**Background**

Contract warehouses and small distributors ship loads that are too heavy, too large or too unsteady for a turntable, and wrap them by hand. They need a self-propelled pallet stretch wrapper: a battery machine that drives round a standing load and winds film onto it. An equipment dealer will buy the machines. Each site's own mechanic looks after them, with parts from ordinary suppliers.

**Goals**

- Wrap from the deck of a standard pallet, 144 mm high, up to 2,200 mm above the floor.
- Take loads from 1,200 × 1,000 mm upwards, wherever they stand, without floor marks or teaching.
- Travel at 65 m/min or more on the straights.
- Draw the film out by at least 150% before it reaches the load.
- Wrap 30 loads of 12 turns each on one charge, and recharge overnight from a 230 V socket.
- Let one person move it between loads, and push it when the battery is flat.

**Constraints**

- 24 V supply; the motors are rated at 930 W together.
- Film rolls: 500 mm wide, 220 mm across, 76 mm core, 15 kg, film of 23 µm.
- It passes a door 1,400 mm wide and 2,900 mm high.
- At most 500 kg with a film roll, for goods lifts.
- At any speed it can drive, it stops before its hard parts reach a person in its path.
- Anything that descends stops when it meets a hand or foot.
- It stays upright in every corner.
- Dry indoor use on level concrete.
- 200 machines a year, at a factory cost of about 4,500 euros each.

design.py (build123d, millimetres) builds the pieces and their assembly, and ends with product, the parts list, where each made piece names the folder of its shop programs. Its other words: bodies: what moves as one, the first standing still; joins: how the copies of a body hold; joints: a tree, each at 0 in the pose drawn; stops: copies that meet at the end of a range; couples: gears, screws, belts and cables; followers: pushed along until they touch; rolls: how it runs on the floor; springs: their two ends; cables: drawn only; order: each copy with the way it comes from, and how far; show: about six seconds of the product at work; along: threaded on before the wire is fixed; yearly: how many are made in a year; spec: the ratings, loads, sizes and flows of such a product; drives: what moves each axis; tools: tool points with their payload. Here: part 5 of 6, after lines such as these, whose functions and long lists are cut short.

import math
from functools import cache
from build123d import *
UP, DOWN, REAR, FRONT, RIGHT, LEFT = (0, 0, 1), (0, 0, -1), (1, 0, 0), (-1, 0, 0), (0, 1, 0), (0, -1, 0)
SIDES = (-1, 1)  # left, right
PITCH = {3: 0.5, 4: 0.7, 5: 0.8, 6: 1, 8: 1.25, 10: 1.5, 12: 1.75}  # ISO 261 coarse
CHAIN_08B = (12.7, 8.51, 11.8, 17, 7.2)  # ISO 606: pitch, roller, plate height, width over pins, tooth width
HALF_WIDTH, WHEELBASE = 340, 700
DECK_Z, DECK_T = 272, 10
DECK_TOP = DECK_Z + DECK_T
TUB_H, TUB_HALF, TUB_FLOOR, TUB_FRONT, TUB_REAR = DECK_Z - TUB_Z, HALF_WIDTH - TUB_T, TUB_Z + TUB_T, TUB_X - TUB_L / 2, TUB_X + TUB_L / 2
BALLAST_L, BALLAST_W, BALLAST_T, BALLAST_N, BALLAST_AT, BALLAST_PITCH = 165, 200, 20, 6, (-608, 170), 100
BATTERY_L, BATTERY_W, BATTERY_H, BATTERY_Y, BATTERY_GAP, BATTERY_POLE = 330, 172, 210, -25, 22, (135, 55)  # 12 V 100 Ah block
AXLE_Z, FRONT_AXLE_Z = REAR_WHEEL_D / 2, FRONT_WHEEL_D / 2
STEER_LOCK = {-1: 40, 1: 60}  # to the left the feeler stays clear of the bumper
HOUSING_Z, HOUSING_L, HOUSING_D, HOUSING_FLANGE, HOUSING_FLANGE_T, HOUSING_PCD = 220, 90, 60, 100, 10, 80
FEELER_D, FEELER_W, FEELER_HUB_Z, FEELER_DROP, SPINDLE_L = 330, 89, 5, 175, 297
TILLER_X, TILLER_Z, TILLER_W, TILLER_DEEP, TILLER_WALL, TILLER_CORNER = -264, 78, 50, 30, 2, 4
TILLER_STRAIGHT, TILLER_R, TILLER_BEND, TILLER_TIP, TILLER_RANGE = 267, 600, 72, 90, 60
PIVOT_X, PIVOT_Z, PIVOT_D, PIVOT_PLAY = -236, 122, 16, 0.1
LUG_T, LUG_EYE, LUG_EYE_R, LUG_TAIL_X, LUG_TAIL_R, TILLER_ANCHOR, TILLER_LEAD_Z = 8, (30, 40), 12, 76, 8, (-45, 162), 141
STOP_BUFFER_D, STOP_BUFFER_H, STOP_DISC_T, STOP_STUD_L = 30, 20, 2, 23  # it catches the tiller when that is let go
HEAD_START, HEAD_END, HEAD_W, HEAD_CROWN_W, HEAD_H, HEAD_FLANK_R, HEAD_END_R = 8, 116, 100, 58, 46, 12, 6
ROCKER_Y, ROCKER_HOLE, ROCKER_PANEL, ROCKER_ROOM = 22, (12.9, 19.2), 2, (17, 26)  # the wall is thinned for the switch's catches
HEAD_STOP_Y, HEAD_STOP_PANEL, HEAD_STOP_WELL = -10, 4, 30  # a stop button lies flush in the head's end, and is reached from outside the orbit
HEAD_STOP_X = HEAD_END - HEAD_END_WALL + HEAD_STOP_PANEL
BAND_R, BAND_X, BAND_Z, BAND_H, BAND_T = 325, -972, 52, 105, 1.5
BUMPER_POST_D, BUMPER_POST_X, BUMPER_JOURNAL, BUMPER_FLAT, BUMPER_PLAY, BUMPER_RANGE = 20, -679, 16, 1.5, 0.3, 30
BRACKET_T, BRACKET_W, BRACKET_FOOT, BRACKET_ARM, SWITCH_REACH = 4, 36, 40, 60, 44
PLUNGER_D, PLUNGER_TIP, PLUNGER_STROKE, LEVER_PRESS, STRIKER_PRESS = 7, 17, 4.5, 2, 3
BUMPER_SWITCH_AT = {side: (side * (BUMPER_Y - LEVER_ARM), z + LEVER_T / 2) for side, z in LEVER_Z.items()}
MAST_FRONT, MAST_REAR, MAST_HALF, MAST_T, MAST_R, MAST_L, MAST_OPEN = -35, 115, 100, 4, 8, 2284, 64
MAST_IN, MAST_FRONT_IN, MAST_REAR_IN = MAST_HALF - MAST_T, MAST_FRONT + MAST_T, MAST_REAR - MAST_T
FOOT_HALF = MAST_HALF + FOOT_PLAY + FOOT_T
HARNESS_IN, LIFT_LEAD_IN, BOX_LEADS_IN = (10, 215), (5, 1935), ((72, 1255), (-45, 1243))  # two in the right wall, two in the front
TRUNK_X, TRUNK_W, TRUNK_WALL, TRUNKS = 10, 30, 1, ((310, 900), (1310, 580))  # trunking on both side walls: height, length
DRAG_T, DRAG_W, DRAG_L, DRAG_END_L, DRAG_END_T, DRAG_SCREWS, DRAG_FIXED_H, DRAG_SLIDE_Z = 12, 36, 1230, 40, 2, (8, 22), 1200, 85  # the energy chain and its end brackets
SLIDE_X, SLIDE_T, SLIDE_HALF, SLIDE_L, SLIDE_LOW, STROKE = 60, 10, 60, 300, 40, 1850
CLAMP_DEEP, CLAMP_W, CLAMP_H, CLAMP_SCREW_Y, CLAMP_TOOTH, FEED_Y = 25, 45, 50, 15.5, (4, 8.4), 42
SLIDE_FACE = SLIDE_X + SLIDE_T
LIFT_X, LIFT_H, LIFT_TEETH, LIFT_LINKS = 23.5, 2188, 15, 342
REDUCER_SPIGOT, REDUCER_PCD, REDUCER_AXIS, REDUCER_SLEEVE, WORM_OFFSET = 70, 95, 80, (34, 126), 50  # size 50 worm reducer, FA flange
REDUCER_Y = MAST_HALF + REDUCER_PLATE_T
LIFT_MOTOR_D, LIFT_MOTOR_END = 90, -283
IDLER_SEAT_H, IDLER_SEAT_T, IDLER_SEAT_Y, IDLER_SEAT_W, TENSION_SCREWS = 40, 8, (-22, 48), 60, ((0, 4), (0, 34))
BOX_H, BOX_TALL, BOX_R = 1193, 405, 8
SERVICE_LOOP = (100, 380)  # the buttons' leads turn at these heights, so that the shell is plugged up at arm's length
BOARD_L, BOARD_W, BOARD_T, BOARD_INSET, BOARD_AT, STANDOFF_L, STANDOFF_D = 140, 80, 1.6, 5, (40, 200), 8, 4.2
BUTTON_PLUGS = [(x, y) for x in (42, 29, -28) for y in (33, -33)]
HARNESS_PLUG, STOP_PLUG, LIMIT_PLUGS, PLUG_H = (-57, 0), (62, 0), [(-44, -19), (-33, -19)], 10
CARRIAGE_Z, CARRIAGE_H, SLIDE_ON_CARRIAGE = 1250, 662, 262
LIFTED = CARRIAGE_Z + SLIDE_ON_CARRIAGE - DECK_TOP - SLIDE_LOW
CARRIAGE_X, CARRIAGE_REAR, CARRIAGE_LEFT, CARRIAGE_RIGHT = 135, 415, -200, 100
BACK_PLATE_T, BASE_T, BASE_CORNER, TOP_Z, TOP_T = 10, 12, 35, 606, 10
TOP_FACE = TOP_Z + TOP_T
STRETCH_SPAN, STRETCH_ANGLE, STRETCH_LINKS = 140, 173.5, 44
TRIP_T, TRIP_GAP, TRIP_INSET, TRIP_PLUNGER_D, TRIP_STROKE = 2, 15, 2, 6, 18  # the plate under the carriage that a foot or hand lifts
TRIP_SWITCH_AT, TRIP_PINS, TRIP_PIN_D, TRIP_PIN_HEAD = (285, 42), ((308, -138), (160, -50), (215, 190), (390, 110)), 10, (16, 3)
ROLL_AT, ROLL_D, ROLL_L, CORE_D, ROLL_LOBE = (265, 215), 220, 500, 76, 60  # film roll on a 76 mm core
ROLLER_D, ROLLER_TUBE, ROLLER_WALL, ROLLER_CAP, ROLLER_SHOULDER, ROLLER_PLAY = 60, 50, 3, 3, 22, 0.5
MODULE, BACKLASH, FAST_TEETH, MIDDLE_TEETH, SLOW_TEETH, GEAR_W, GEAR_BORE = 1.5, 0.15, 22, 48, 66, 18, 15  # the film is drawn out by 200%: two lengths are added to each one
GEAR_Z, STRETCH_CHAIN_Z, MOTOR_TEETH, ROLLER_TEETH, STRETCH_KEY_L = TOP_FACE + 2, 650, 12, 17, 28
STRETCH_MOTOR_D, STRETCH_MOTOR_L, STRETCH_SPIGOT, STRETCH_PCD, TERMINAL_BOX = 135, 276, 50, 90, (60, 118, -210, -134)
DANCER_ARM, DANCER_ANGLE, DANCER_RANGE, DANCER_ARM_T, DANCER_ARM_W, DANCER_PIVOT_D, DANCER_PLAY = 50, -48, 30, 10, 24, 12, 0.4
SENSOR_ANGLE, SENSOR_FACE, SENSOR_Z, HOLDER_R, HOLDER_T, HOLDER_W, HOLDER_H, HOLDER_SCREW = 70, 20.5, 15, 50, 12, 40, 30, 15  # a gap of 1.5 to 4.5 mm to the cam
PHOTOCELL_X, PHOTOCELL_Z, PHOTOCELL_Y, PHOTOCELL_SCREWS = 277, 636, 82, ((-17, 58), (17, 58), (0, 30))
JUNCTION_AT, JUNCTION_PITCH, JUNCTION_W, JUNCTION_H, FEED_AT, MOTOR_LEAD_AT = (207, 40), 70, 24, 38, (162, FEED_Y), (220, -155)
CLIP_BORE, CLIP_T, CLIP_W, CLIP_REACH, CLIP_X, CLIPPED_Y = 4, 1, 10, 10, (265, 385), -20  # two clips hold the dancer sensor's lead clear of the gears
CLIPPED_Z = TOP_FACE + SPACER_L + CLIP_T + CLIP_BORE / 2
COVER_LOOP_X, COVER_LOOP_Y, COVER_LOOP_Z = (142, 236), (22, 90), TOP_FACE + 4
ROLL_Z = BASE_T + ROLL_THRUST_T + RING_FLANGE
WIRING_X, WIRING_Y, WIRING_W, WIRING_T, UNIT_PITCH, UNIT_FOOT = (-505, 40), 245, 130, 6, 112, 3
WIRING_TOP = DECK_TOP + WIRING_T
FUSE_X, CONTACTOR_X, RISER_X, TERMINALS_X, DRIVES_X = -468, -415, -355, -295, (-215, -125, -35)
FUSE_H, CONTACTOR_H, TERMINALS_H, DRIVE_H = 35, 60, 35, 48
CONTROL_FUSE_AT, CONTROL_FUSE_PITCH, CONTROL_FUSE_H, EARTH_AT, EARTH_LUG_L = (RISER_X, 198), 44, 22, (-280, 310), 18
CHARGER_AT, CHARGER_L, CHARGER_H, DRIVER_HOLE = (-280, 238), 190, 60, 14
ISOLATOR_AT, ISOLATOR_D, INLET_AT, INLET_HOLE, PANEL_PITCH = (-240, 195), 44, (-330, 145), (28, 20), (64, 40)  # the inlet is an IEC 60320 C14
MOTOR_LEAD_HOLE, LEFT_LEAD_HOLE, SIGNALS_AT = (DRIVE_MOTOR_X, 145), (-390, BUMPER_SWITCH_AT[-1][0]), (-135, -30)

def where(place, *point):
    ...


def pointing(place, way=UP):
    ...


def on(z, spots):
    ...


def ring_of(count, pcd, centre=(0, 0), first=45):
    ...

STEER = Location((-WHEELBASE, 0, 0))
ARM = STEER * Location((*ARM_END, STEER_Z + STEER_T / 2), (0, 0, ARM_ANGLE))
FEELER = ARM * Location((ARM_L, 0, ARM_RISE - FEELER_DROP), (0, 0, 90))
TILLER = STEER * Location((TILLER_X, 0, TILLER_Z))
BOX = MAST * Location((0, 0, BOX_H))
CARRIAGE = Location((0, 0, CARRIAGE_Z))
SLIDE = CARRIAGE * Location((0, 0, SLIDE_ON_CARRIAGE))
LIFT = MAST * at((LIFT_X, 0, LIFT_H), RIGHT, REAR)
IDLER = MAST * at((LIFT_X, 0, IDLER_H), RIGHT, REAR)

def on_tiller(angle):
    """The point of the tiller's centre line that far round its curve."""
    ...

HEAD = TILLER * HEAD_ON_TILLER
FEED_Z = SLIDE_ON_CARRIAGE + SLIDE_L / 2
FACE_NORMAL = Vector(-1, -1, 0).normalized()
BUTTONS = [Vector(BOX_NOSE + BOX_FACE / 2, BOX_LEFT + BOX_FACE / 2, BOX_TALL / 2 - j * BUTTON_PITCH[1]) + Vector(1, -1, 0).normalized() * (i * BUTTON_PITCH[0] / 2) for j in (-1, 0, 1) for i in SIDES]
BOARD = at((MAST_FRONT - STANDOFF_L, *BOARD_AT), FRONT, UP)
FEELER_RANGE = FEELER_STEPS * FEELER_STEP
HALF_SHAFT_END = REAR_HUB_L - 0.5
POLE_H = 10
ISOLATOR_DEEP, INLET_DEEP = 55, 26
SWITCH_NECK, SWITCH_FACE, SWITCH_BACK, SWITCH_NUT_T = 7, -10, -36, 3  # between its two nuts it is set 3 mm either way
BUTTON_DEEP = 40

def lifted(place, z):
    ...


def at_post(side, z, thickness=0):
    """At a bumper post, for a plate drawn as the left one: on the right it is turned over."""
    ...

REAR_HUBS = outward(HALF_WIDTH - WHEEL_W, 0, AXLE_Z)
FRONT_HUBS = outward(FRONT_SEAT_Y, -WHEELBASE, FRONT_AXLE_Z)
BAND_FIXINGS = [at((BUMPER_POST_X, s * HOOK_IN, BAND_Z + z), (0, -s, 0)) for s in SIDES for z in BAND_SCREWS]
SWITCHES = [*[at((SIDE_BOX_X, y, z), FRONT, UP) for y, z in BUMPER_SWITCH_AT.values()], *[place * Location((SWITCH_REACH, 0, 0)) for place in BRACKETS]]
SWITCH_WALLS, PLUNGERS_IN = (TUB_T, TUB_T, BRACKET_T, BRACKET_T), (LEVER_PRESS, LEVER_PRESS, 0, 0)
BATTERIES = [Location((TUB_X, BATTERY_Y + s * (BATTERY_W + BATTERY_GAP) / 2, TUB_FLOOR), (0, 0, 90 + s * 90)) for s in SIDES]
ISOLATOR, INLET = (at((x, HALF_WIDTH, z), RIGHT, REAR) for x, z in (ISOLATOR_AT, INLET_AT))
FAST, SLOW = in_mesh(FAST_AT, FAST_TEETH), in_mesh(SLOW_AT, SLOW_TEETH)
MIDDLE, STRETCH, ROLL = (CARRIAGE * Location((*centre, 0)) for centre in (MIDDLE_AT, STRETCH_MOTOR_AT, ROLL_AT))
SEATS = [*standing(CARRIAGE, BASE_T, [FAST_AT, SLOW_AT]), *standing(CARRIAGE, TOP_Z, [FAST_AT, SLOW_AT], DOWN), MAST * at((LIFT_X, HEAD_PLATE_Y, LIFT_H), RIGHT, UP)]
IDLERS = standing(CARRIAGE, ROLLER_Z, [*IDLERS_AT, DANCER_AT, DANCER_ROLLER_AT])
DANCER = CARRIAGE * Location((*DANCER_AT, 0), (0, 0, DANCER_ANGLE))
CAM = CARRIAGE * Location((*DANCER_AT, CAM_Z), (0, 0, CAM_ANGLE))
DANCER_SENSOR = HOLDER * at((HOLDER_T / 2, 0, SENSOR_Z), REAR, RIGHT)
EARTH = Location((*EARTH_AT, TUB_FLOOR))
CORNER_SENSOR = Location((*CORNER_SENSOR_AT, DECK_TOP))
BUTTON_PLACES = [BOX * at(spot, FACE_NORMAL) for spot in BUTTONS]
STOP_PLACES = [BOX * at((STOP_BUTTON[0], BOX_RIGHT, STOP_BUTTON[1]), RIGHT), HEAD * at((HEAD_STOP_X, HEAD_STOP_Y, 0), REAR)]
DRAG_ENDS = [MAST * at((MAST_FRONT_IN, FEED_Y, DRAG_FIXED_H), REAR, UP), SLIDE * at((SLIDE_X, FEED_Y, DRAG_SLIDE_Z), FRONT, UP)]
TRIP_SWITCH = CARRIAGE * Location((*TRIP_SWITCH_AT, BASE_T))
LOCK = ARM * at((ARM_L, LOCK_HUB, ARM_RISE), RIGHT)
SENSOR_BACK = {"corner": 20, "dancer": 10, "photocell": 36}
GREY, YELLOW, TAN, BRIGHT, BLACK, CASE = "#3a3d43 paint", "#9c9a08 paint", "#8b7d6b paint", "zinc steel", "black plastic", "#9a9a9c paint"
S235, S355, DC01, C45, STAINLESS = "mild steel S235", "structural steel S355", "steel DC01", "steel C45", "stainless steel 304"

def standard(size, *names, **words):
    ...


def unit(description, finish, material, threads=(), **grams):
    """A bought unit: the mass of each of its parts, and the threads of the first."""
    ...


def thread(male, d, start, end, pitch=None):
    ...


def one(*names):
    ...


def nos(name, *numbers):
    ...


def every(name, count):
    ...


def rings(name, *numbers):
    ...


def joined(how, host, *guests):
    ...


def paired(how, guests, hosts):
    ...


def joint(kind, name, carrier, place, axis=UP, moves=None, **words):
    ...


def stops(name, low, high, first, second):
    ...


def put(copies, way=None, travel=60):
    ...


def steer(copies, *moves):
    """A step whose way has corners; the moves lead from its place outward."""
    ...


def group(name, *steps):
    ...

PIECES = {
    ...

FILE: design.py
    **unit(f"polyurethane stop buffer {STOP_BUFFER_D} x {STOP_BUFFER_H}, 90 Shore A, on a steel disc with an M8 x {STOP_STUD_L} stud", "black rubber", "polyurethane rubber",
           [thread(True, 8, (0, 0, 0), (0, 0, -STOP_STUD_L))], Tiller_stop=20, Stop_cushion=15),
    **unit("drive wheel 250 x 50, polyurethane tyre, steel hub insert with a keyed 20 mm bore", "#333333 plastic", "PA6-GF30", Rear_wheel=2200),
    **unit("wheel 200 x 50, polyurethane tyre, seats for two 6204", "#333333 plastic", "PA6-GF30", Front_wheel=1300),
    **unit("wheel 330 x 89 with a rubber tyre and a 25 mm roller bearing", "#333333 plastic", "PA6-GF30", Feeler_wheel=2700, Feeler_race=300),
    **unit("differential transaxle 32:1 for a 350 kg axle load, with a 24 V 400 W DC motor and a spring-applied 4 N m brake with a hand release", CASE, "aluminium A380", Transaxle=11800, Half_shaft=450),
    **unit("worm gearbox size 50, 60:1, with a 24 V 180 W DC motor and a holding brake", CASE, "aluminium A380",
           [thread(False, 8, (x, 0, z), (x, 12, z)) for x, z in ring_of(4, REDUCER_PCD)], Lift_gearmotor=6400, Reducer_sleeve=600),
    **unit("geared DC motor 24 V 350 W, 600 rpm", CASE, "aluminium A380", [thread(False, 6, (x, y, 0), (x, y, -14)) for x, y in ring_of(4, STRETCH_PCD)], Stretch_motor=7500, Stretch_motor_shaft=120),

    **unit(f"sprocket 08B-1, {LIFT_TEETH} teeth, keyed 20 mm bore", "blackened steel", C45, Lift_sprocket=320),
    **unit(f"idler sprocket 08B-1, {LIFT_TEETH} teeth, for a 6002 bearing", "blackened steel", C45, Idler_sprocket=120),
    **unit(f"sprocket 06B-1, {MOTOR_TEETH} teeth, keyed 15 mm bore", "blackened steel", C45, Motor_sprocket=65),
    **unit(f"sprocket 06B-1, {ROLLER_TEETH} teeth, keyed 15 mm bore", "blackened steel", C45, Roller_sprocket=170),
    **unit(f"roller chain ISO 606 08B-1, {LIFT_LINKS} links", "blackened steel", C45, Lift_chain=3000),
    **unit(f"roller chain ISO 606 06B-1, {STRETCH_LINKS} links", "blackened steel", C45, Stretch_chain=170),
    **unit("sealed lead-acid battery 12 V 100 Ah", BLACK, "ABS", Battery=30000),
    **unit("battery charger 230 V to 24 V 20 A, with input and output fuses and a drive interlock contact", "aluminium", "aluminium 6063-T6", Charger=2200),
    **unit("battery isolator switch 150 A", "red plastic", "PA6-GF30 V0", Isolator=180),
    **unit("appliance inlet IEC 60320 C14, 250 V 10 A, with an insulating boot", BLACK, "PA6-GF30 V0", Charging_inlet=20),
    **unit("fuse holder with an 80 A fuse", BLACK, "PBT-GF30 V0", Fuse=120),
    **unit("blade fuse holder with a 5 A fuse", BLACK, "PBT-GF30 V0", Control_fuse=20),
    **unit("rocker switch 19 x 13, momentary (on)-off-(on), 24 V 6 A", BLACK, "PA6-GF30 V0", Tiller_switch=5),
    **unit("DC contactor 150 A, coil 24 V 7 W", BLACK, "PBT-GF30 V0", Contactor=450),
    **unit("two-pole distribution block 150 A, with branch fuses of 30, 15 and 25 A", "grey plastic", "PA6-GF30 V0", Terminal_block=220),
    **unit("reversing DC speed controller 24 V, 25 A rated, 50 A peak", "aluminium", "aluminium 6063-T6", Speed_controller=450),
    **unit("terminal strip, two ways of 57 A and 24 three-level ways of 6 A", "grey plastic", "PA6-GF30 V0", Junction=90),
    **unit("limit switch with an M12 x 1 neck and a roller plunger, change-over, 24 V 5 A", BLACK, "PBT-GF30 V0", [thread(True, 12, (0, 0, SWITCH_NECK), (0, 0, SWITCH_FACE), 1)], Limit_switch=50, Switch_plunger=5),
    **unit(f"plunger switch M12 x 1, {TRIP_STROKE} mm stroke, normally closed, opening at 1.5 mm, 24 V 3 A", BLACK, "PBT-GF30 V0", [thread(True, 12, (0, 0, 0), (0, 0, -BASE_T), 1)], Trip_switch=12, Trip_plunger=2),
    **unit("panel nut M12 x 1", BRIGHT, S235, [thread(False, 12, (0, 0, 0), (0, 0, SWITCH_NUT_T), 1)], Switch_nut=1.3),
    **unit("inductive proximity switch M12 x 1, 24 V", "stainless steel", STAINLESS, [thread(True, 12, (0, 0, 0), (0, 0, -2 * DECK_T), 1)], Corner_sensor=30),
    **unit("analogue inductive sensor M18 x 1, 24 V", "stainless steel", STAINLESS, [thread(True, 18, (0, 0, 0), (0, 0, -2 * HOLDER_T), 1)], Dancer_sensor=55),
    **unit("diffuse photocell M18 x 1, range 1 m, 24 V", BLACK, "PBT-GF30", [thread(True, 18, (0, 0, 0), (0, 0, -15), 1)], Photocell=35),
    **unit("push button 22 mm, change-over, 24 V 5 A", "#12b41e plastic", "PC V0", [thread(True, 22, (0, 0, 0), (0, 0, -14), 1)], Button=30),
    **unit("emergency stop button 22 mm, normally closed, 24 V 5 A", "red plastic", "PC V0", [thread(True, 22, (0, 0, 0), (0, 0, -14), 1)], Emergency_stop=50),
    **unit("flush stop button 22 mm, normally closed, 24 V 5 A", "red plastic", "PC V0", [thread(True, 22, (0, 0, 0), (0, 0, -14), 1)], Stop_button=30),
    **unit("ring nut M22 x 1", BLACK, "PA6-GF30", [thread(False, 22, (0, 0, 0), (0, 0, 5), 1)], Button_nut=2),
    **standard("stretch film roll 500 x 220 on a 76 mm core", "Film roll", finish="#e4e8ea plastic", material="LDPE", grams=15000, prop=True),
}
PIECES["Half shaft"].update(finish="steel", material=C45, threads=[thread(False, 8, (0, 0, HALF_SHAFT_END), (0, 0, HALF_SHAFT_END - 21))])
PIECES["Tiller stop"].update(finish=BRIGHT, material=S235)
PIECES["Idler seat"]["threads"] = [thread(False, 8, (x, y, 0), (x, y, IDLER_SEAT_T)) for x, y in TENSION_SCREWS]

HANDS = ("left", "right")
SWITCH_NAMES = ("left bumper switch", "right bumper switch", "lower limit", "upper limit")
BODIES = {
    "frame": one("Deck"),
    **{f"{hand} wheel": [f"{name}-{k}" for name in ("Half shaft", "Rear wheel", "End washer", "End screw")] for k, hand in enumerate(HANDS, 1)},
    "steering": [*one("Steering plate", "Kingpin", "Kingpin nut", "Left cheek", "Right cheek", "Front axle", "Feeler arm", "Feeler block", "Guide screw", "Tiller pin", "Cheek pin", "Tiller stop", "Stop cushion", "Stop nut", "Tiller spring"),
                 "Spring post-1", *nos("Stop post", 3, 4), "Corner vane-1", *every("Kingpin inner ring", 2), *every("Shim", 3), *every("Thrust washer", 2), *every("Wheel inner ring", 4), *every("Wheel spacer", 2),
                 *nos("End washer", 3, 4), *nos("End screw", 3, 4), *every("Tiller clip", 2)],
    **{f"{hand} front wheel": [f"Front wheel-{k}", *nos("Wheel outer ring", 2 * k - 1, 2 * k)] for k, hand in enumerate(HANDS, 1)},
    "feeler lock": one("Lock knob"),
    "feeler spindle": [*one("Feeler spindle", "Top knob", "Feeler race"), *every("Feeler clip", 2)],
    "feeler wheel": one("Feeler wheel"),
    "tiller": [*one("Tiller", "Tiller pad", "Lug pin", "Head top", "Head bottom", "Tiller switch", "Tiller cable bush", "Stop button"), "Button nut-8",
               *[copy for name in ("Grip", "Tiller lug", "Tiller bush", "Head insert", "Head screw") for copy in every(name, 2)]],
    "left post": [*one("Left post", "Bumper lever", "Lever pin", "Bumper band"), *nos("Band washer", 1, 2), *nos("Band screw", 1, 2)],
    "right post": ["Right post-1", "Bumper lever-2", "Lever pin-2", *nos("Band washer", 3, 4), *nos("Band screw", 3, 4)],
    **{name: nos("Switch plunger", k) for k, name in enumerate(SWITCH_NAMES, 1)},
    "lift shaft": [*one("Lift shaft", "Reducer sleeve", "Reducer key", "Sprocket key", "Lift sprocket", "Lift clip"), "End washer-5", "End screw-5", "Seat inner ring-5"],
    "idler sprocket": one("Idler sprocket", "Sprocket outer ring"),
    "carriage": [*one("Slide plate", "Striker", "Chain clamp", "Back plate", "Base plate", "Carriage post", "Tie rod", "Top plate", "Gear stub", "Stub clip", "Stretch motor", "Stretch chain", "Anchor pin", "Dancer spring",
                      "Sensor holder", "Dancer sensor", "Junction", "Cover skirt", "Cover side", "Cover lid", "Photocell bracket", "Photocell", "Roll shaft", "Roll thrust race", "Friction disc", "Brake disc", "Brake spring"),
                 *[copy for name, count in (("Slide post", 4), ("Slider", 4), ("Slider washer", 8), ("Slider screw", 8), ("Clamp screw", 2), ("Carriage screw", 4), ("Plate lug", 2), ("Lower screw", 4), ("Upper screw", 7),
                                            ("Bearing seat", 4), ("Seat screw", 12), ("Seat outer ring", 4), ("Gear inner ring", 2), ("Motor washer", 4), ("Motor screw", 4), ("Idler shaft", 3), ("Idler inner ring", 6), ("Dancer bush", 2),
                                            ("Stop pin", 2), ("Holder screw", 2), ("Clip spacer", 2), ("Cable clip", 2), ("Clip screw", 2), ("Junction screw", 2), ("Skirt screw", 4), ("Lid screw", 3)) for copy in every(name, count)],
                 *nos("Small cable bush", 4, 5, 6), *nos("Bracket screw", 3, 4), "Chain bracket-2", "Trip switch-1", "Star knob-2"],
    "trip plate": ["Trip plate-1", *every("Trip pin", 4), *every("Trip screw", 4)],
    "trip switch": one("Trip plunger"),
    "stretch": [*one("Stretch motor shaft", "Motor sprocket"), "Hub clip-3"],
    **{name: [*one(*wheels), *[f"{part}-{k}" for part in ("Roller tube", "Roller coat", "Lower journal", "Upper journal", "Roller key", "Hub clip")], *nos("Seat inner ring", k, k + 2)]
       for k, name, wheels in ((1, "fast roller", ("Fast gear", "Roller sprocket")), (2, "slow roller", ("Slow gear",)))},
    "middle gear": ["Middle gear-1", *every("Gear outer ring", 2)],
    "dancer": [*one("Dancer pivot", "Dancer shaft", "Dancer cam", "Cam pin"), *every("Dancer arm", 2), *every("Dancer screw", 2), *every("Dancer set screw", 3), *nos("Idler inner ring", 7, 8, 9, 10)],
    **{f"idler {k}": [f"Idler tube-{k}", *nos("Idler outer ring", 2 * k - 1, 2 * k)] for k in range(1, 6)},
    "film roll": [*one("Film roll", "Roll thrust washer"), *every("Core ring", 2)],
}

twice = lambda copies: [copy for copy in copies for _ in range(2)]
JOINS = [
    # MIG fillets on plate, TIG on sheet and tube
    *joined("weld", "Deck-1", *one("Tub", "Left side", "Right side", "Mast foot", "Anchor post"), *nos("Stop post", 1, 2), *every("Rib", 2), *every("Hanger", 2)),
    *joined("weld", "Tub-1", *one("Left side", "Right side", "Battery rod"), *every("Rib", 2)),
    *paired("weld", one("Left box", "Right box", "Left lid", "Right lid"), one("Left side", "Right side", "Left box", "Right box")),
    *joined("weld", "Steering plate-1", *one("Kingpin", "Left cheek", "Right cheek", "Feeler arm", "Spring post", "Corner vane"), *nos("Stop post", 3, 4)),
    *joined("weld", "Front axle-1", *one("Left cheek", "Right cheek")),
    *joined("weld", "Feeler arm-1", "Feeler block-1"),
    *joined("weld", "Tiller-1", "Tiller pad-1", *every("Grip", 2), *every("Tiller lug", 2)),
    *paired("weld", every("Lower lug", 2) + every("Upper lug", 2), 2 * one("Left box", "Right box")),
    *joined("weld", "Mast-1", *one("Mast cap", "Mast floor", "Head plate"), *every("Mast tie", 2), *every("Bolt pad", 2), *every("Switch bracket", 2)),
    *joined("weld", "Box wrap-1", *one("Box roof", "Box floor")),
    *joined("weld", "Slide plate-1", "Striker-1", *every("Slide post", 4)),
    *joined("weld", "Base plate-1", *one("Back plate", "Carriage post", "Roll shaft")),
    *joined("weld", "Back plate-1", *every("Plate lug", 2)),
    *joined("weld", "Cover lid-1", *one("Cover skirt", "Cover side")),
    *paired("press", every("Lower journal", 2) + every("Upper journal", 2), 2 * every("Roller tube", 2)),
    *paired("overmould", 3 * every("Roller coat", 2), every("Roller tube", 2) + every("Lower journal", 2) + every("Upper journal", 2)),
    *paired("glue", one("Buffer", "Swing buffer"), every("Stop post", 2)),
    *joined("glue", "Brake disc-1", "Friction disc-1"),
    *joined("glue", "Mast-1", *every("Lower trunking", 2), *every("Upper trunking", 2)),
    *joined("snap", "Tiller pin-1", *every("Tiller clip", 2)),
    *joined("rests", "Tub-1", *every("Battery", 2)),
    *joined("glue", "Hood-1", *every("Hood block", 4)),
    *paired("press", every("Hood insert", 2), every("Hood block", 2)),
    *joined("press", "Deck-1", *every("Hood pin", 2)),
    *joined("press", "Head top-1", *every("Head insert", 2)),
    *joined("snap", "Head top-1", "Tiller switch-1"),
    *joined("press", "Box back-1", *every("Standoff", 4), *every("Box nut", 4)),
    *joined("press", "Steering housing-1", *every("Kingpin outer ring", 2)),
    *paired("press", every("Wheel outer ring", 4), twice(every("Front wheel", 2))),
    *paired("press", every("Seat outer ring", 5), [*every("Bearing seat", 4), "Head seat-1"]),
    *paired("press", every("Seat inner ring", 5), [*every("Lower journal", 2), *every("Upper journal", 2), "Lift shaft-1"]),
    *paired("press", every("Idler outer ring", 10), twice(every("Idler tube", 5))),
    *paired("press", every("Idler inner ring", 10), twice([*every("Idler shaft", 3), *one("Dancer pivot", "Dancer shaft")])),
    *joined("press", "Middle gear-1", *every("Gear outer ring", 2)),
    *joined("press", "Gear stub-1", *every("Gear inner ring", 2)),
    *paired("press", one("Sprocket outer ring", "Sprocket inner ring", "Cam pin", "Cheek pin", "Lug pin"), one("Idler sprocket", "Idler pin", "Dancer cam", "Left cheek", "Tiller lug")),
    *paired("press", every("Tiller bush", 2), every("Tiller lug", 2)),
    *paired("press", every("Bumper bush", 2) + every("Lever bush", 2) + every("Lever stop", 2), every("Lower lug", 2) + 2 * every("Upper lug", 2)),
    *paired("press", every("Lever pin", 2), every("Bumper lever", 2)),
    *joined("press", "Top plate-1", *one("Gear stub", "Anchor pin"), *every("Stop pin", 2), "Dancer bush-2"),
    *joined("press", "Base plate-1", "Dancer bush-1"),
    *joined("press", "Tiller-1", "Tiller cable bush-1"),
    *paired("press", every("Large cable bush", 2), one("Wiring plate", "Mast foot")),
    *paired("press", every("Small cable bush", 10), one("Deck", "Deck", "Mast", "Back plate", "Top plate", "Top plate", "Mast", "Mast", "Tub", "Tub")),
]

LIFT_RANGE = [-LIFTED, STROKE - LIFTED]
LOCK_TURNS = 4 * 360
JOINTS = [
    *[joint("hinge", f"{hand} wheel", "frame", Location(hub.position), LEFT) for hand, hub in zip(HANDS, REAR_HUBS)],
    # The spring turns it right until the feeler meets the load.
    joint("hinge", "steering", "frame", lifted(STEER, HOUSING_Z + HOUSING_L / 2), range=[-STEER_LOCK[1], STEER_LOCK[-1]], holds_by="load"),
    *[joint("hinge", f"{hand} front wheel", "steering", Location(hub.position), LEFT) for hand, hub in zip(HANDS, FRONT_HUBS)],
    joint("screw", "feeler lock", "steering", LOCK, range=[0, 3 * LOCK_TURNS], pitch=PITCH[8], comes_out=True),
    joint("slide", "feeler height", "steering", lifted(FEELER, FEELER_DROP), moves="feeler spindle", range=[-FEELER_RANGE, FEELER_RANGE], after={"feeler lock": LOCK_TURNS}, holds_by=one("Lock knob", "Feeler spindle")),
    joint("hinge", "feeler wheel", "feeler spindle", lifted(FEELER, FEELER_W / 2)),
    joint("hinge", "tiller", "steering", STEER * Location((PIVOT_X, 0, PIVOT_Z)), LEFT, range=[0, TILLER_RANGE]),
    *[joint("hinge", f"{hand} post", "frame", at_post(s, BAND_Z + BAND_H / 2), range=[0, BUMPER_RANGE]) for hand, s in zip(HANDS, SIDES)],
    *[joint("slide", name, "frame", place, DOWN, range=[-pressed, PLUNGER_STROKE - pressed]) for name, place, pressed in zip(SWITCH_NAMES, SWITCHES, PLUNGERS_IN)],
    joint("slide", "lift", "frame", SLIDE * Location((SLIDE_FACE, 0, SLIDE_L / 2)), moves="carriage", range=LIFT_RANGE),
    # It hangs on its pins until what lies under the carriage lifts it.
    joint("slide", "trip plate", "carriage", TRIP_SWITCH, range=[0, TRIP_GAP], holds_by="load"),
    joint("slide", "trip switch", "carriage", TRIP_SWITCH, range=[0, TRIP_STROKE]),
    joint("hinge", "lift shaft", "frame", LIFT, DOWN),
    joint("hinge", "idler sprocket", "frame", IDLER, DOWN),
    joint("hinge", "stretch", "carriage", lifted(STRETCH, TOP_Z)),
    *[joint("hinge", name, "carriage", lifted(place, GEAR_Z)) for name, place in (("fast roller", FAST), ("middle gear", MIDDLE), ("slow roller", SLOW))],
    joint("hinge", "dancer", "carriage", lifted(DANCER, TOP_Z), range=[0, DANCER_RANGE]),
    *[joint("hinge", f"idler {k}", "carriage" if k < 4 else "dancer", place) for k, place in enumerate(IDLERS, 1)],
    joint("hinge", "film roll", "carriage", lifted(ROLL, ROLL_Z)),
]

ARM_OUT, ARM_SIDE = pointing(ARM, REAR), pointing(ARM, RIGHT)
back = lambda way: tuple(-Vector(way))


def both_sides(name, count=1, travel=60, first=1):
    """A step from the left and one from the right, for so many copies a side."""
    return [put(nos(name, *range(first + k * count, first + (k + 1) * count)), way, travel) for k, way in enumerate((LEFT, RIGHT))]


def roller_group(k):
    return group(f"roller {k}", put(f"Roller tube-{k}"), put(f"Lower journal-{k}", DOWN), put(f"Upper journal-{k}", UP), put(f"Roller coat-{k}", DOWN, CARRIAGE_H))


def idler_group(k, shaft):
    return group(f"idler {k}", put(shaft), put(f"Idler tube-{k}", DOWN, CARRIAGE_H), put(rings("Idler", 2 * k - 1), DOWN), put(rings("Idler", 2 * k), UP, 80))


def seat_group(k, seat=None):
    return group(f"seat {k}", put(seat or f"Bearing seat-{k}"), put(rings("Seat", k), pointing(SEATS[k - 1]), 20))


def switch_group(k):
    return group(f"switch {k}", put([f"Limit switch-{k}", f"Switch plunger-{k}"]), put(f"Switch nut-{k + 4}", pointing(SWITCHES[k - 1]), 30))


OUT_OF_MAST, OUT_OF_TUB = (250, 0, 0), (0, 0, 400)
ORDER = [
    # Chassis
    put("Deck-1"), put("Tub-1", DOWN), put("Battery rod-1", UP, 300),
    put("Left side-1", LEFT), put("Right side-1", RIGHT), put(every("Rib", 2), DOWN, 300), put(every("Hanger", 2), DOWN, 300), put(["Anchor post-1", *nos("Stop post", 1, 2)], DOWN, 300), put("Mast foot-1", UP),
    put("Left box-1", LEFT, 100), put("Right box-1", RIGHT, 100), put("Left lid-1", LEFT, 150), put("Right lid-1", RIGHT, 100), put(every("Lower lug", 2) + every("Upper lug", 2), FRONT, 250),
    put(every("Hood pin", 2), UP), *[steer(f"Small cable bush-{k}", (-15, 0, 0), (0, 0, -250)) for k in (9, 10)],
    put(one("Transaxle") + every("Half shaft", 2), DOWN, 250), put(every("Axle bolt", 4), DOWN, 150),
    *both_sides("Rear wheel"), *both_sides("End washer"), *both_sides("End screw"),
    put("Motor guard-1", DOWN, 100), put(every("Guard screw", 2), REAR, 300),
    # Steering
    group("housing", put("Steering housing-1"),
          *[step for k, way in ((1, DOWN), (2, UP)) for step in (put([f"Thrust race-{k}", f"Thrust washer-{k}"], way, 20), put(f"Shim-{k}", way, 20), put(rings("Kingpin", k), way, 20))]),
    put("@housing", UP, 100), put(every("Housing screw", 4), UP), put(one("Buffer", "Swing buffer"), DOWN, 300), put("Corner sensor-1", UP),
    *[group(f"front wheel {k}", put(f"Front wheel-{k}"), put(rings("Wheel", 2 * k - 1), back(way), 20), put(f"Wheel spacer-{k}", way), put(rings("Wheel", 2 * k), way, 20)) for k, way in ((1, LEFT), (2, RIGHT))],
    group("feeler", put("Feeler spindle-1"), put("Feeler clip-2", DOWN, 120), put(one("Feeler wheel", "Feeler race"), DOWN, 120), put("Feeler clip-1", DOWN, 20)),
    group("steering", put("Steering plate-1"), put("Kingpin-1", UP), put(["Spring post-1", *nos("Stop post", 3, 4), "Corner vane-1"], UP), put("Left cheek-1", LEFT), put("Right cheek-1", DOWN), put("Front axle-1", LEFT, 250),
          put("Feeler arm-1", ARM_OUT), put("Feeler block-1", ARM_OUT), put("Cheek pin-1", LEFT, 100),
          put("@front wheel 1", LEFT), put("@front wheel 2", RIGHT), *both_sides("End washer", first=3), *both_sides("End screw", first=3),
          put("Stop nut-1", FRONT), put(one("Tiller stop", "Stop cushion"), FRONT), put("@feeler", DOWN, 200), put("Top knob-1", UP), put("Guide screw-1", back(ARM_SIDE), 20), put("Lock knob-1", ARM_SIDE, 30)),
    put("@steering", DOWN, 350), put("Shim-3", UP), put("Kingpin nut-1", UP), steer("Steering spring-1", (-10, -1, 0), (0, -400, 0)),
    # Bumper
    *[step for k, s in enumerate(SIDES, 1) for step in (
        switch_group(k), steer(f"@switch {k}", (30, 0, 0), (0, 0, -250)), put(f"Switch nut-{k}", FRONT, 200),
        *[steer(f"{name}-{k}", (0, 0, 12), (0, s * 120, 0)) for name in ("Bumper bush", "Lever bush")], put(f"Bumper lever-{k}", FRONT, 200), steer(f"Lever stop-{k}", (0, 0, 12), (-200, 0, 0)))],
    put("Bumper band-1", FRONT, 400), put(one("Left post", "Right post"), DOWN, 200), put(every("Lever pin", 2), FRONT, 200),
    *[put(nos(name, k, k + 1), pointing(BAND_FIXINGS[k]), 30) for k in (1, 3) for name in ("Band washer", "Band screw")],
    *[put(nos("Ballast", 2 * k + 1, 2 * k + 2), UP) for k in range(BALLAST_N)], put(every("Ballast bolt", 4), UP, 150),
    # Mast
    seat_group(5, "Head seat-1"),
    group("lift drive", put(one("Lift gearmotor", "Reducer sleeve")), put("Reducer plate-1", LEFT), put(every("Reducer screw", 4), LEFT)),
    group("lift shaft", put("Lift shaft-1"), put(one("Sprocket key", "Reducer key"), REAR, 20), put("Lift sprocket-1", LEFT), put("Lift clip-1", LEFT, 40)),
    group("idler sprocket", put("Idler sprocket-1"), put(rings("Sprocket", 1), RIGHT, 20)),
    group("tensioner", put("Idler seat-1"), put("Idler pin-1", RIGHT), put("Idler nut-1", LEFT), put("@idler sprocket", RIGHT), put("Idler clip-1", RIGHT, 20)),
    group("slide", put("Slide plate-1"), put(every("Slide post", 4), REAR), put(["Striker-1", "Chain bracket-2"], FRONT), put(nos("Bracket screw", 3, 4), FRONT)), switch_group(3), switch_group(4),
    group("mast", put("Mast-1"), put(every("Bolt pad", 2), DOWN, 200), *[steer(f"Switch bracket-{k}", (0, 60, 0), OUT_OF_MAST) for k in (1, 2)], put("Mast floor-1", DOWN), put("Head plate-1", UP, 160),
          put(every("Mast tie", 2), REAR), put("Mast cap-1", UP),
          put("Small cable bush-3", RIGHT), *[steer([f"Lower trunking-{k}", f"Upper trunking-{k}"], (0, -s * 40, 0), OUT_OF_MAST) for k, s in enumerate(SIDES, 1)],
          put("Chain bracket-1", REAR, 200), put(nos("Bracket screw", 1, 2), REAR, 200),
          put("@seat 5", RIGHT, 160), put(every("Head seat screw", 3), RIGHT, 160), put("@lift shaft", RIGHT, 160),
          put("@lift drive", RIGHT, 160), put(every("Reducer plate screw", 4), RIGHT, 160), put("End washer-5", RIGHT), put("End screw-5", RIGHT),
          steer(every("Tension nut", 2), (0, 0, 15), OUT_OF_MAST), put("@tensioner", REAR, 200), put(every("Tension screw", 2), DOWN),
          *[step for k, way in ((3, 1), (4, -1)) for step in (steer(f"@switch {k}", (-23, 0, 0), (0, 0, 60 * way), OUT_OF_MAST), put(f"Switch nut-{k}", REAR, 150))],
          *[steer(f"Rail-{k}", (0, -s * 60, 0), (0, 0, 25), OUT_OF_MAST) for k, s in enumerate(SIDES, 1)], put(every("Rail washer", 16), REAR), put(every("Rail screw", 8), REAR),
          *[steer(f"Limit block-{2 * k + j}", (0, 0, 40 if j == 1 else -40), (0, -s * 60, 0), OUT_OF_MAST) for k, s in enumerate(SIDES) for j in (1, 2)], put(every("Limit screw", 8), REAR),
          put("@slide", REAR, 150), *[steer(nos("Slider", 2 * k + 1, 2 * k + 2), (0, -s * 30, 0), OUT_OF_MAST) for k, s in enumerate(SIDES)], put(every("Slider washer", 8), REAR), put(every("Slider screw", 8), REAR, 80),
          {"put": ["Lift chain-1"], "in_place": "threaded"}, steer("Chain clamp-1", (-13, 0, 0), (0, -32, 0), (0, 0, -250), OUT_OF_MAST), put(every("Clamp screw", 2), REAR, 80),
          put("Mast cover-1", REAR), put(every("Mast cover screw", 4), REAR)),
    put("@mast", UP, 400), put(every("Foot shim", 2), REAR, 200), *both_sides("Mast bolt", 4), put("Large cable bush-2", RIGHT),
    # Carriage
    group("carriage frame", put("Base plate-1"), put("Back plate-1", FRONT), put(one("Carriage post", "Roll shaft"), UP), put(every("Plate lug", 2), REAR)),
    put("@carriage frame", REAR), put(every("Carriage screw", 4), REAR), put("Small cable bush-4", REAR), put("Dancer bush-1", UP),
    put(every("Trip pin", 4), UP), put(one("Trip switch", "Trip plunger"), UP),
    *[seat_group(k) for k in range(1, 5)], roller_group(1), roller_group(2), *[idler_group(k, shaft) for k, shaft in enumerate([*every("Idler shaft", 3), *one("Dancer pivot", "Dancer shaft")], 1)],
    group("dancer", put("@idler 4"), put("Dancer arm-1", DOWN), put("@idler 5", UP), put("Dancer arm-2", UP, 80), put("Dancer screw-1", DOWN), put("Dancer screw-2", UP),
          put(every("Dancer set screw", 2), pointing(DANCER, FRONT), 20)),
    put("@seat 1", UP), put("@seat 2", UP), put(every("Seat screw", 6), DOWN), put("@roller 1", UP), put("@roller 2", UP),
    *[put(f"@idler {k}", UP) for k in range(1, 4)], put("Tie rod-1", UP), put(every("Lower screw", 4), DOWN), put("@dancer", UP), put("Trip plate-1", DOWN), put(every("Trip screw", 4), DOWN),
    group("top", put("Top plate-1"), put([*one("Gear stub", "Anchor pin"), *every("Stop pin", 2), *nos("Small cable bush", 5, 6)], UP), put("Dancer bush-2", DOWN),
          put("@seat 3", DOWN), put("@seat 4", DOWN), put(nos("Seat screw", *range(7, 13)), UP), put(one("Stretch motor", "Stretch motor shaft"), DOWN, 80), put(every("Motor washer", 4), UP), put(every("Motor screw", 4), UP)),
    put("@top", UP, 400), put(every("Upper screw", 7), UP),
    put("Roller key-1", pointing(FAST, REAR), 20), put("Roller key-2", pointing(SLOW, REAR), 20), put(one("Fast gear", "Slow gear"), UP),
    group("middle gear", put("Middle gear-1"), put(rings("Gear", 1), DOWN, 20), put(rings("Gear", 2), UP, 20)), put("@middle gear", UP), put("Stub clip-1", UP),
    put(one("Motor sprocket", "Roller sprocket"), UP), put(every("Hub clip", 3), UP, 20), {"put": ["Stretch chain-1"], "in_place": "threaded"},
    group("cam", put("Dancer cam-1"), put("Cam pin-1", UP)), put("@cam", UP), put("Dancer set screw-3", pointing(CAM, FRONT), 40), put("Dancer spring-1", UP),
    group("dancer sensor", put("Sensor holder-1"), put("Dancer sensor-1", pointing(DANCER_SENSOR))), put("@dancer sensor", UP), put(every("Holder screw", 2), UP),
    put("Junction-1", UP), *[put(every(name, 2), UP) for name in ("Junction screw", "Clip spacer", "Cable clip", "Clip screw")],
    group("cover", put("Cover skirt-1"), put("Cover lid-1", UP), put("Cover side-1", RIGHT), put("Photocell bracket-1", DOWN), put(every("Lid screw", 3), UP), steer("Photocell-1", (0, -30, 0), (0, 0, -60))),
    put("@cover", UP), put(nos("Skirt screw", 1, 2), REAR), put(nos("Skirt screw", 3, 4), RIGHT),
    group("brake", put("Brake disc-1"), put("Friction disc-1", DOWN)),
    *[put(copies, UP, CARRIAGE_H) for copies in (one("Roll thrust race", "Roll thrust washer"), "Core ring-1", "Film roll-1", "Core ring-2", "@brake", "Brake spring-1", "Star knob-2")],
    # Control box
    group("box back", put("Box back-1"), put(every("Standoff", 4), REAR), put(nos("Box nut", 1, 2), LEFT, 10), put(nos("Box nut", 3, 4), UP, 10), put("Control board-1", FRONT), put(every("Board screw", 4), FRONT)),
    put("@box back", FRONT), put(every("Back screw", 4), FRONT), put(nos("Small cable bush", 7, 8), FRONT),
    group("box", put("Box wrap-1"), put("Box roof-1", UP), put("Box floor-1", DOWN), put(every("Button", 6), tuple(FACE_NORMAL)), put("Emergency stop-1", RIGHT),
          *[steer(nos("Button nut", k, k + 2, k + 4), tuple(FACE_NORMAL * -45), (200, 0, 0)) for k in (1, 2)], steer("Button nut-7", (0, -45, 0), (200, 0, 0))),
    put("@box", FRONT, 200), put(nos("Box screw", 1, 2), RIGHT), put(nos("Box screw", 3, 4), DOWN),
    # Electrics, hood and tiller
    put(nos("Small cable bush", 1, 2), UP), steer("Charger-1", (0, 0, 10), (0, -170, 0), OUT_OF_TUB),
    steer("Earth lug-1", (0, 0, 80), (0, -200, 0), OUT_OF_TUB), put([*every("Charger screw", 4), "Earth screw-1"], UP, 300),
    put(one("Isolator", "Charging inlet"), RIGHT, 80), put(every("Isolator screw", 2) + every("Inlet screw", 2), RIGHT),
    group("wiring plate", put("Wiring plate-1"), put([*one("Fuse", "Control fuse", "Contactor", "Terminal block"), *every("Speed controller", 3)], UP), put(every("Unit screw", 14), UP, 80), put("Large cable bush-1", UP)),
    put("@wiring plate", UP), put(every("Wiring screw", 4), UP, 80), put("Junction-2", UP), put(nos("Junction screw", 3, 4), UP),
    put(every("Battery", 2), UP, 300), put("Battery strip-1", UP), put("Star knob-1", UP),
    group("hood", put("Hood-1"), put(every("Hood block", 4), DOWN), put(every("Hood insert", 2), DOWN)),
    put("@hood", UP, 400), put(every("Hood screw", 2), DOWN, 300),
    group("head", put("Head top-1"), put(every("Head insert", 2), pointing(HEAD, DOWN)), put("Tiller switch-1", pointing(HEAD, REAR))),
    group("tiller", put("Tiller-1"), *both_sides("Grip"), *both_sides("Tiller lug"), put("Tiller pad-1", REAR, 100), put("Tiller cable bush-1", REAR, 150), put("Lug pin-1", LEFT, 80), *both_sides("Tiller bush"),
          put("@head", pointing(HEAD)), put("Button nut-8", pointing(HEAD, DOWN)), put("Stop button-1", pointing(HEAD, REAR)),
          put("Head bottom-1", pointing(HEAD, DOWN)), put(every("Head screw", 2), pointing(HEAD, DOWN))),
    steer("@tiller", (-150, 0, 0), (0, 0, 300)), put("Tiller pin-1", LEFT, 120), *both_sides("Tiller clip", travel=20), put("Tiller spring-1", DOWN, 200),
]

RED, DARK, SIGNAL, GREEN = "red rubber", "black rubber", "grey rubber", "green rubber"


def lead(d, finish, *runs):
    """A cable along runs of (body, corner, corner, ...), bent to 3.4 diameters at each corner, or to the radius that follows its x, y, z."""
    corners = [(body, Vector(corner[:3]), max([3.4 * d, *corner[3:]])) for body, *run in runs for corner in run]
    ways = [(b[1] - a[1]).normalized() for a, b in zip(corners, corners[1:])]
    through = []
    for (body, corner, radius), before, after in zip(corners, [ways[0], *ways], [*ways, ways[-1]]):
        reach = radius * math.tan(math.radians(before.get_angle(after)) / 2)
        through += [[body, tuple(corner + way * step), tuple(way)] for way, step in (((before, -reach), (after, reach)) if reach > 1 else ((after, 0),))]
    return {"d": d, "finish": finish, "through": through}


def arch(start, end, z):
    """Up from one terminal, across at that height, and down."""
    return [start, (*start[:2], z), (*end[:2], z), end]


def fixed(d, finish, *corners):
    return lead(d, finish, ("frame", *corners))


def pole(battery, end):
    return where(BATTERIES[battery], end * BATTERY_POLE[0], BATTERY_POLE[1], BATTERY_H + POLE_H)


def terminal(x, y, height):
    return (x, WIRING_Y + y, WIRING_TOP + height)


def riser(x, y, z):
    return (RISER_X + x, WIRING_Y + y, z)


def strip(x, y):
    return (SIGNALS_AT[0] + x, SIGNALS_AT[1] + y, DECK_TOP + JUNCTION_H)


def into_mast(start, x, y, h):
    """Up from a terminal under the hood, round to the bush in the mast's foot, and up the lower trunking; x, y and h are offsets from their middles."""
    x, y, z, outside = TRUNK_X + x, TRUNK_Y + y, DECK_TOP + HARNESS_IN[1] + h, max(start[1], FOOT_HALF + 55)
    return [start, (*start[:2], z), *[(MAST_FRONT - 45, outside, z)] * (start[1] < outside), (x, outside, z), (x, y, z), (x, y, TRUNK_GAP[0])]


def to_lift_motor(x):
    """Up the upper trunking, and out through the wall."""
    x, y, z = LIFT_LEAD_IN[0] + x, TRUNK_Y - 9, DECK_TOP + LIFT_LEAD_IN[1]
    return [(x, y, TRUNK_GAP[1]), (x, y, z), (x, REDUCER_Y + REDUCER_AXIS - math.sqrt((LIFT_MOTOR_D / 2) ** 2 - (x - LIFT_X + WORM_OFFSET) ** 2), z)]


def drag_loop(y):
    """The two corners of the energy chain's loop."""
    return [(x, FEED_Y + y, DRAG_LOOP_Z, DRAG_R - 0.5) for x in DRAG_X]


def trailing(finish, start, x, y, h, side):
    """A flat cable from under the hood, through the energy chain, to the carriage's strip."""
    run, y, top = into_mast(start, x, y, h), FEED_Y + 3 * side, TRUNK_GAP[1] - 20
    return lead(5, finish, ("frame", *run[:-1], (*run[-1][:2], top), (DRAG_X[0], y, top), *drag_loop(3 * side)),
                on_carriage((DRAG_X[1], y, FEED_Z), (FEED_AT[0], y, FEED_Z), (FEED_AT[0], y, TOP_FACE + 30), (JUNCTION_FACES[0], y, TOP_FACE + 30)))


def plug(spot, reach):
    """The last corner before a plug of the board, and the plug."""
    return [where(BOX * BOARD, *spot, BOARD_T + z) for z in (reach, PLUG_H)]


def looped(start, way, spot, reach, loop):
    """From the back of a button, round a service loop at that height of the box, to its plug."""
    corner, end = plug(spot, reach)
    turn, z = Vector(start) + way, DECK_TOP + BOX_H + loop
    return fixed(4, SIGNAL, start, tuple(turn), (turn.X, turn.Y, z), (*corner[:2], z), corner, end)


def button_lead(k):
    row = k // 2
    start = Vector(where(BUTTON_PLACES[k], 0, 0, -BUTTON_DEEP)) + FACE_NORMAL.cross(Vector(UP)) * (6 * row - 6)
    return looped(tuple(start), FACE_NORMAL * -15, BUTTON_PLUGS[k], 40 + 5 * row, SERVICE_LOOP[row > 0])


def limit_lead(way, switch, spot):
    """Up or down the left trunking, and through the bush into the box."""
    (x, y, z), (in_y, in_h), (corner, end) = where(switch, 0, 20 * way, -23), BOX_LEADS_IN[1], plug(spot, 32 - 6 * way)
    run, level = TRUNK_X + 5 * way, DECK_TOP + in_h - 4 * way
    return fixed(4, SIGNAL, (x, y, z), (x, y, z + 10 * way), (run, -TRUNK_Y + 6, z + 35 * way), (run, -TRUNK_Y + 6, level), (run, in_y, level), (corner[0], in_y, level), (*corner[:2], level), corner, end)


def on_carriage(*corners):
    return ("carriage", *[where(CARRIAGE, *corner) for corner in corners])


STUDS = [where(ISOLATOR, s * 13, 0, -ISOLATOR_DEEP) for s in SIDES]
CHARGER_TOP, TRUNK_Y, TRUNK_GAP = TUB_FLOOR + CHARGER_H, MAST_IN - TRUNK_W / 2, (DECK_TOP + sum(TRUNKS[0]), DECK_TOP + TRUNKS[1][0])
DRAG_PINS = [where(end, 0, 0, DRAG_END_T + DRAG_T / 2) for end in DRAG_ENDS]
DRAG_X = [x for x, _, _ in DRAG_PINS]
DRAG_R = (DRAG_X[1] - DRAG_X[0]) / 2
DRAG_LOOP_Z = (DRAG_PINS[0][2] + DRAG_PINS[1][2] - DRAG_L + math.pi * DRAG_R) / 2 - DRAG_R
HARNESS_RUN = into_mast(strip(0, 0), -7, BOX_LEADS_IN[0][0] - TRUNK_Y, 0)[:-1]
FUSE_ENDS = [(CONTROL_FUSE_AT[0] + 9 * s, CONTROL_FUSE_AT[1], WIRING_TOP + CONTROL_FUSE_H) for s in SIDES]
JUNCTION_FACES = [JUNCTION_AT[0] + s * JUNCTION_W / 2 for s in SIDES]

# Rails
#   24 V battery: two 12 V 100 Ah blocks in series, 80 A fuse, isolator, contactor, distribution block with a fuse for each drive; 16 mm2, 49 A rated, 110 A peak.
#   24 V control: from the contactor's battery stud, by the 5 A fuse, the signal strip and the harness, to the board's 3 A fuse; back by the harness, the strip and a wire to the minus block; 1.7 A.
#   5 V logic: the board's regulator, 0.1 A.
#   230 V charging: inlet to charger, 3 x 1 mm2, 3 A, and an earth wire to a screw of its own in the tub; the charger gives 24 V 20 A to the fuse and the minus block, and its contact bars travel.
# Drivers and inputs
#   Travel motor, 21 A rated, 48 A peak: 30 A fuse, speed controller 1, 2 x 6 mm2.
#   Lift motor, 10 A rated, 20 A peak: 15 A fuse, speed controller 2, 2 x 2.5 mm2 in the mast's right trunking.
#   Stretch motor, 18 A rated, 42 A peak: 25 A fuse, speed controller 3, a flat 4 x 2.5 mm2 cable (two cores a pole) in the energy chain, the 57 A ways of the carriage's strip, 2 x 4 mm2.
#   Travel brake, 0.8 A, lift brake, 0.5 A, and contactor coil, 0.3 A: board outputs, by the harness, the signal strip and a lead each.
#   Corner sensor, tiller switch (forward, reverse) and charger contact: board inputs, by the signal strip and the harness. Without the corner sensor's signal the board halves the travel set-point, past its processor.
#   Five buttons and two lift limits: board inputs, each with a lead and a plug of its own.
#   Stop loop, which feeds the contactor and both brakes, so that opening it cuts all three drives: the box's emergency stop, and the stop buttons of the panel and the tiller; then both bumper switches,
#   which their levers hold closed, and the trip switch. Holding reverse or up bridges these last three, and the board then allows only that move, at creep speed.
CABLES = [
    # Battery circuit
    fixed(8, DARK, *arch(pole(0, 1), pole(1, -1), 300)),
    fixed(8, RED, *arch(pole(1, 1), terminal(FUSE_X, -30, FUSE_H), 370)),
    fixed(8, RED, *arch(terminal(FUSE_X, 30, FUSE_H), riser(-4, 7, STUDS[0][2]), 410), (STUDS[0][0], WIRING_Y + 7, STUDS[0][2]), STUDS[0]),
    fixed(8, RED, STUDS[1], (STUDS[1][0], WIRING_Y - 9, STUDS[1][2]), *arch(riser(4, -9, STUDS[1][2]), terminal(CONTACTOR_X, -30, CONTACTOR_H), 385)),
    fixed(8, RED, *arch(terminal(CONTACTOR_X, 30, CONTACTOR_H), terminal(TERMINALS_X - 15, 30, TERMINALS_H), 380)),
    fixed(8, DARK, *arch(pole(0, -1), terminal(TERMINALS_X + 15, -38, TERMINALS_H), 435)),
    *[fixed(6, finish, *arch(terminal(TERMINALS_X + 15 * s, 14 * (1 - k), TERMINALS_H), terminal(x + 8 * s, 42 + 4 * s - 8, DRIVE_H), 360 + 20 * k - 4 * s))
      for k, x in enumerate(DRIVES_X) for s, finish in zip(SIDES, (RED, DARK))],
    # Charging
    fixed(7, DARK, where(INLET, 0, 0, -INLET_DEEP), (INLET_AT[0], 270, INLET_AT[1]), (INLET_AT[0], 270, CHARGER_TOP)),
    fixed(3, GREEN, where(INLET, 9, 0, -INLET_DEEP), (INLET_AT[0] + 9, 300, INLET_AT[1]), (INLET_AT[0] + 9, EARTH_AT[1], TUB_FLOOR + 2.5), where(EARTH, -EARTH_LUG_L, 0, 2.5)),
    fixed(5, RED, *arch(riser(-11, -2, CHARGER_TOP), terminal(FUSE_X, 12, FUSE_H - POLE_H), 395)),
    fixed(5, DARK, *arch(riser(7, 10, CHARGER_TOP), terminal(TERMINALS_X + 15, 38, TERMINALS_H), 400)),
    fixed(4, SIGNAL, *arch(riser(12, 1, CHARGER_TOP), strip(-7, 20), 450)),
    # Motors and brakes
    fixed(10, DARK, *arch(terminal(DRIVES_X[0] + 20, -36, DRIVE_H), (MOTOR_LEAD_HOLE[0], MOTOR_LEAD_HOLE[1] + 3, AXLE_Z + 60), 375)),
    fixed(4, SIGNAL, *arch(strip(0, 14), (MOTOR_LEAD_HOLE[0], MOTOR_LEAD_HOLE[1] - 6, AXLE_Z + 60), 360)),
    fixed(8, DARK, *into_mast(terminal(DRIVES_X[1] + 25, -36, DRIVE_H), 7, 7, 2), *to_lift_motor(-3)),
    fixed(4, SIGNAL, *into_mast(strip(0, -14), -7, 7, 9), *to_lift_motor(5)),
    lead(DRAG_T, BLACK, ("frame", DRAG_PINS[0], *drag_loop(0)), ("carriage", DRAG_PINS[1])),
    trailing(DARK, terminal(DRIVES_X[2] - 20, -36, DRIVE_H), 9, -3, -8, -1),
    trailing(SIGNAL, strip(7, -22), 2, -10, -12, 1),
    lead(7, DARK, on_carriage((200, 13, 635), (200, -10, 635), (180, -60, 635), (190, -115, 640), (*MOTOR_LEAD_AT, 640), (*MOTOR_LEAD_AT, TOP_Z + TERMINAL_BOX[3]))),
    # Harness, and the signals under the hood
    fixed(9, SIGNAL, *HARNESS_RUN, *[(x, BOX_LEADS_IN[0][0], DECK_TOP + BOX_LEADS_IN[0][1]) for x in (HARNESS_RUN[-1][0], MAST_FRONT - 60)], *plug(HARNESS_PLUG, 50)),
    *[fixed(4, SIGNAL, *arch(strip(7, 20 - 8 * k), terminal(x - 5, -42, DRIVE_H), 410 + 6 * k)) for k, x in enumerate(DRIVES_X)],
    fixed(3, RED, terminal(CONTACTOR_X + 7, -30, CONTACTOR_H - 5), terminal(CONTACTOR_X + 32, -30, CONTACTOR_H - 5), (*FUSE_ENDS[0][:2], WIRING_TOP + CONTACTOR_H - 5), FUSE_ENDS[0]),
    fixed(3, RED, *arch(FUSE_ENDS[1], strip(7, -8), 445)),
    fixed(3, DARK, *arch(terminal(TERMINALS_X + 15, -26, TERMINALS_H), strip(7, -14), 440)),
    fixed(5, SIGNAL, *arch(strip(-7, 12), terminal(CONTACTOR_X + 15, 0, CONTACTOR_H - POLE_H), 460)),
    fixed(4, SIGNAL, *arch(strip(-7, 4), where(CORNER_SENSOR, 0, 0, SENSOR_BACK["corner"]), 380)),
    fixed(4, SIGNAL, *arch(strip(-7, -20), (*LEFT_LEAD_HOLE, BUMPER_SWITCH_AT[-1][1]), 345), where(SWITCHES[0], 0, 0, SWITCH_BACK)),
    fixed(4, SIGNAL, *arch(strip(0, 22), riser(-6, -11, BUMPER_SWITCH_AT[1][1]), 470), (-440, *BUMPER_SWITCH_AT[1]), where(SWITCHES[1], 0, 0, SWITCH_BACK)),
    lead(4, SIGNAL, ("frame", *arch(strip(-7, -8), (-WHEELBASE, 0, 340), 365)),
         ("steering", (-WHEELBASE, 0, TILLER_LEAD_Z), (-760, 0, TILLER_LEAD_Z), (-800, 25, TILLER_LEAD_Z - 8), (-850, -20, TILLER_LEAD_Z - 8)),
         ("tiller", where(TILLER, 55, 0, TILLER_LEAD_Z - TILLER_Z), where(TILLER, -3, 0, TILLER_LEAD_Z - TILLER_Z), where(TILLER, -3, 0, TILLER_STRAIGHT - 60),
          *[where(TILLER, *on_tiller(angle) + Vector(0, 8, 0)) for angle in range(0, TILLER_BEND + 1, 8)], where(HEAD, TILLER_TIP - 20, 18, 0), where(HEAD, HEAD_END - 17, ROCKER_Y, 0))),
    *[lead(3, SIGNAL, ("tiller", *[where(HEAD, *corner) for corner in ((HEAD_END - 17, ROCKER_Y, 3 * s), (44, 14, 7 * s), (44, HEAD_STOP_Y, 7 * s), (HEAD_STOP_X - BUTTON_DEEP, HEAD_STOP_Y, 7 * s))])) for s in SIDES],
    # In the mast and the control box
    *[limit_lead(way, switch, spot) for way, switch, spot in zip((1, -1), SWITCHES[2:], LIMIT_PLUGS)],
    *[button_lead(k) for k in range(len(BUTTONS))],
    looped(where(STOP_PLACES[0], 0, 0, -BUTTON_DEEP), Vector(LEFT) * 32, STOP_PLUG, 30, SERVICE_LOOP[1]),
    # On the carriage
    lead(4, SIGNAL, on_carriage((JUNCTION_FACES[0], COVER_LOOP_Y[0], TOP_FACE + 12), *[(COVER_LOOP_X[i], COVER_LOOP_Y[j], COVER_LOOP_Z) for i, j in ((0, 0), (0, 1), (1, 1))],
                                *[(x, COVER_LOOP_Y[0], PHOTOCELL_Z) for x in (COVER_LOOP_X[1], PHOTOCELL_X)], (PHOTOCELL_X, PHOTOCELL_Y - BRACKET_T - SENSOR_BACK["photocell"], PHOTOCELL_Z))),
    lead(4, SIGNAL, on_carriage(*[where(DANCER_SENSOR, 0, 0, SENSOR_BACK["dancer"] + z) for z in (0, 60)], *on(CLIPPED_Z, [(405, CLIPPED_Y), (244, CLIPPED_Y), (244, 30), (JUNCTION_FACES[1], 30)]))),
    lead(4, SIGNAL, on_carriage((TRIP_SWITCH_AT[0] - 6, TRIP_SWITCH_AT[1], BASE_T + 15), (CARRIAGE_X + 3, 72, BASE_T + 15), (CARRIAGE_X + 3, 72, 500), (FEED_AT[0] + 6, FEED_Y, 570), (FEED_AT[0] + 6, FEED_Y, TOP_FACE + 20),
                                (JUNCTION_FACES[0], FEED_Y, TOP_FACE + 20))),
]

FILM_TURNS = -360 * ROLLER_TEETH / MOTOR_TEETH  # of the motor, and of the film roll, for one turn of the fast roller, which feeds clockwise from above
ROLL_TURNS = 360 * FAST_TEETH / SLOW_TEETH * ROLLER_D / ROLL_D
product = {
    "name": "Self-propelled pallet stretch wrapper",
    "yearly": 200,
    "pieces": PIECES,
    "bodies": BODIES,
    "joins": JOINS,
    "joints": JOINTS,
    "stops": [*stops("steering", -STEER_LOCK[1], STEER_LOCK[-1], ["Stop post-4", "Swing buffer-1"], ["Stop post-3", "Buffer-1"]),
              *stops("feeler height", -FEELER_RANGE, FEELER_RANGE, *2 * [one("Feeler spindle", "Guide screw")]),
              *stops("tiller", 0, TILLER_RANGE, one("Tiller pad", "Stop cushion"), one("Tiller lug", "Steering plate")),
              *stops("left post", 0, BUMPER_RANGE, one("Bumper lever", "Left box"), one("Bumper lever", "Lever stop")),
              *stops("right post", 0, BUMPER_RANGE, ["Bumper lever-2", "Right box-1"], ["Bumper lever-2", "Lever stop-2"]),
              *stops("trip plate", 0, TRIP_GAP, one("Trip pin", "Base plate"), one("Trip plate", "Base plate")),
              *stops("lift", *LIFT_RANGE, one("Slider", "Limit block"), ["Slider-2", "Limit block-2"]),
              *stops("dancer", 0, DANCER_RANGE, one("Dancer cam", "Stop pin"), ["Dancer cam-1", "Stop pin-2"])],
    "couples": [{"follows": "lift shaft", "drive": "lift", "ratio": 360 / (LIFT_TEETH * CHAIN_08B[0]), "between": one("Lift sprocket", "Chain clamp"), "belt": "Lift chain-1"},
                {"follows": "idler sprocket", "drive": "lift shaft", "between": one("Idler sprocket", "Lift sprocket"), "belt": "Lift chain-1"},
                {"follows": "fast roller", "drive": "stretch", "between": one("Roller sprocket", "Motor sprocket"), "belt": "Stretch chain-1"},
                {"follows": "middle gear", "drive": "fast roller", "ratio": -FAST_TEETH / MIDDLE_TEETH, "between": one("Middle gear", "Fast gear")},
                {"follows": "slow roller", "drive": "middle gear", "ratio": -MIDDLE_TEETH / SLOW_TEETH, "between": one("Slow gear", "Middle gear")}],
    "followers": [*[{"joint": name, "between": [f"Switch plunger-{k}", striker], "toward": -1} for k, (name, striker) in enumerate(zip(SWITCH_NAMES, [*every("Bumper lever", 2), *2 * one("Striker")]), 1)],
                  {"joint": "trip switch", "between": one("Trip plunger", "Trip plate"), "toward": -1}],
    "rolls": {"along": FRONT, "wheels": [[f"{hand} {kind}", f"{copy}-{k}"] for kind, copy in (("wheel", "Rear wheel"), ("front wheel", "Front wheel")) for k, hand in enumerate(HANDS, 1)]},
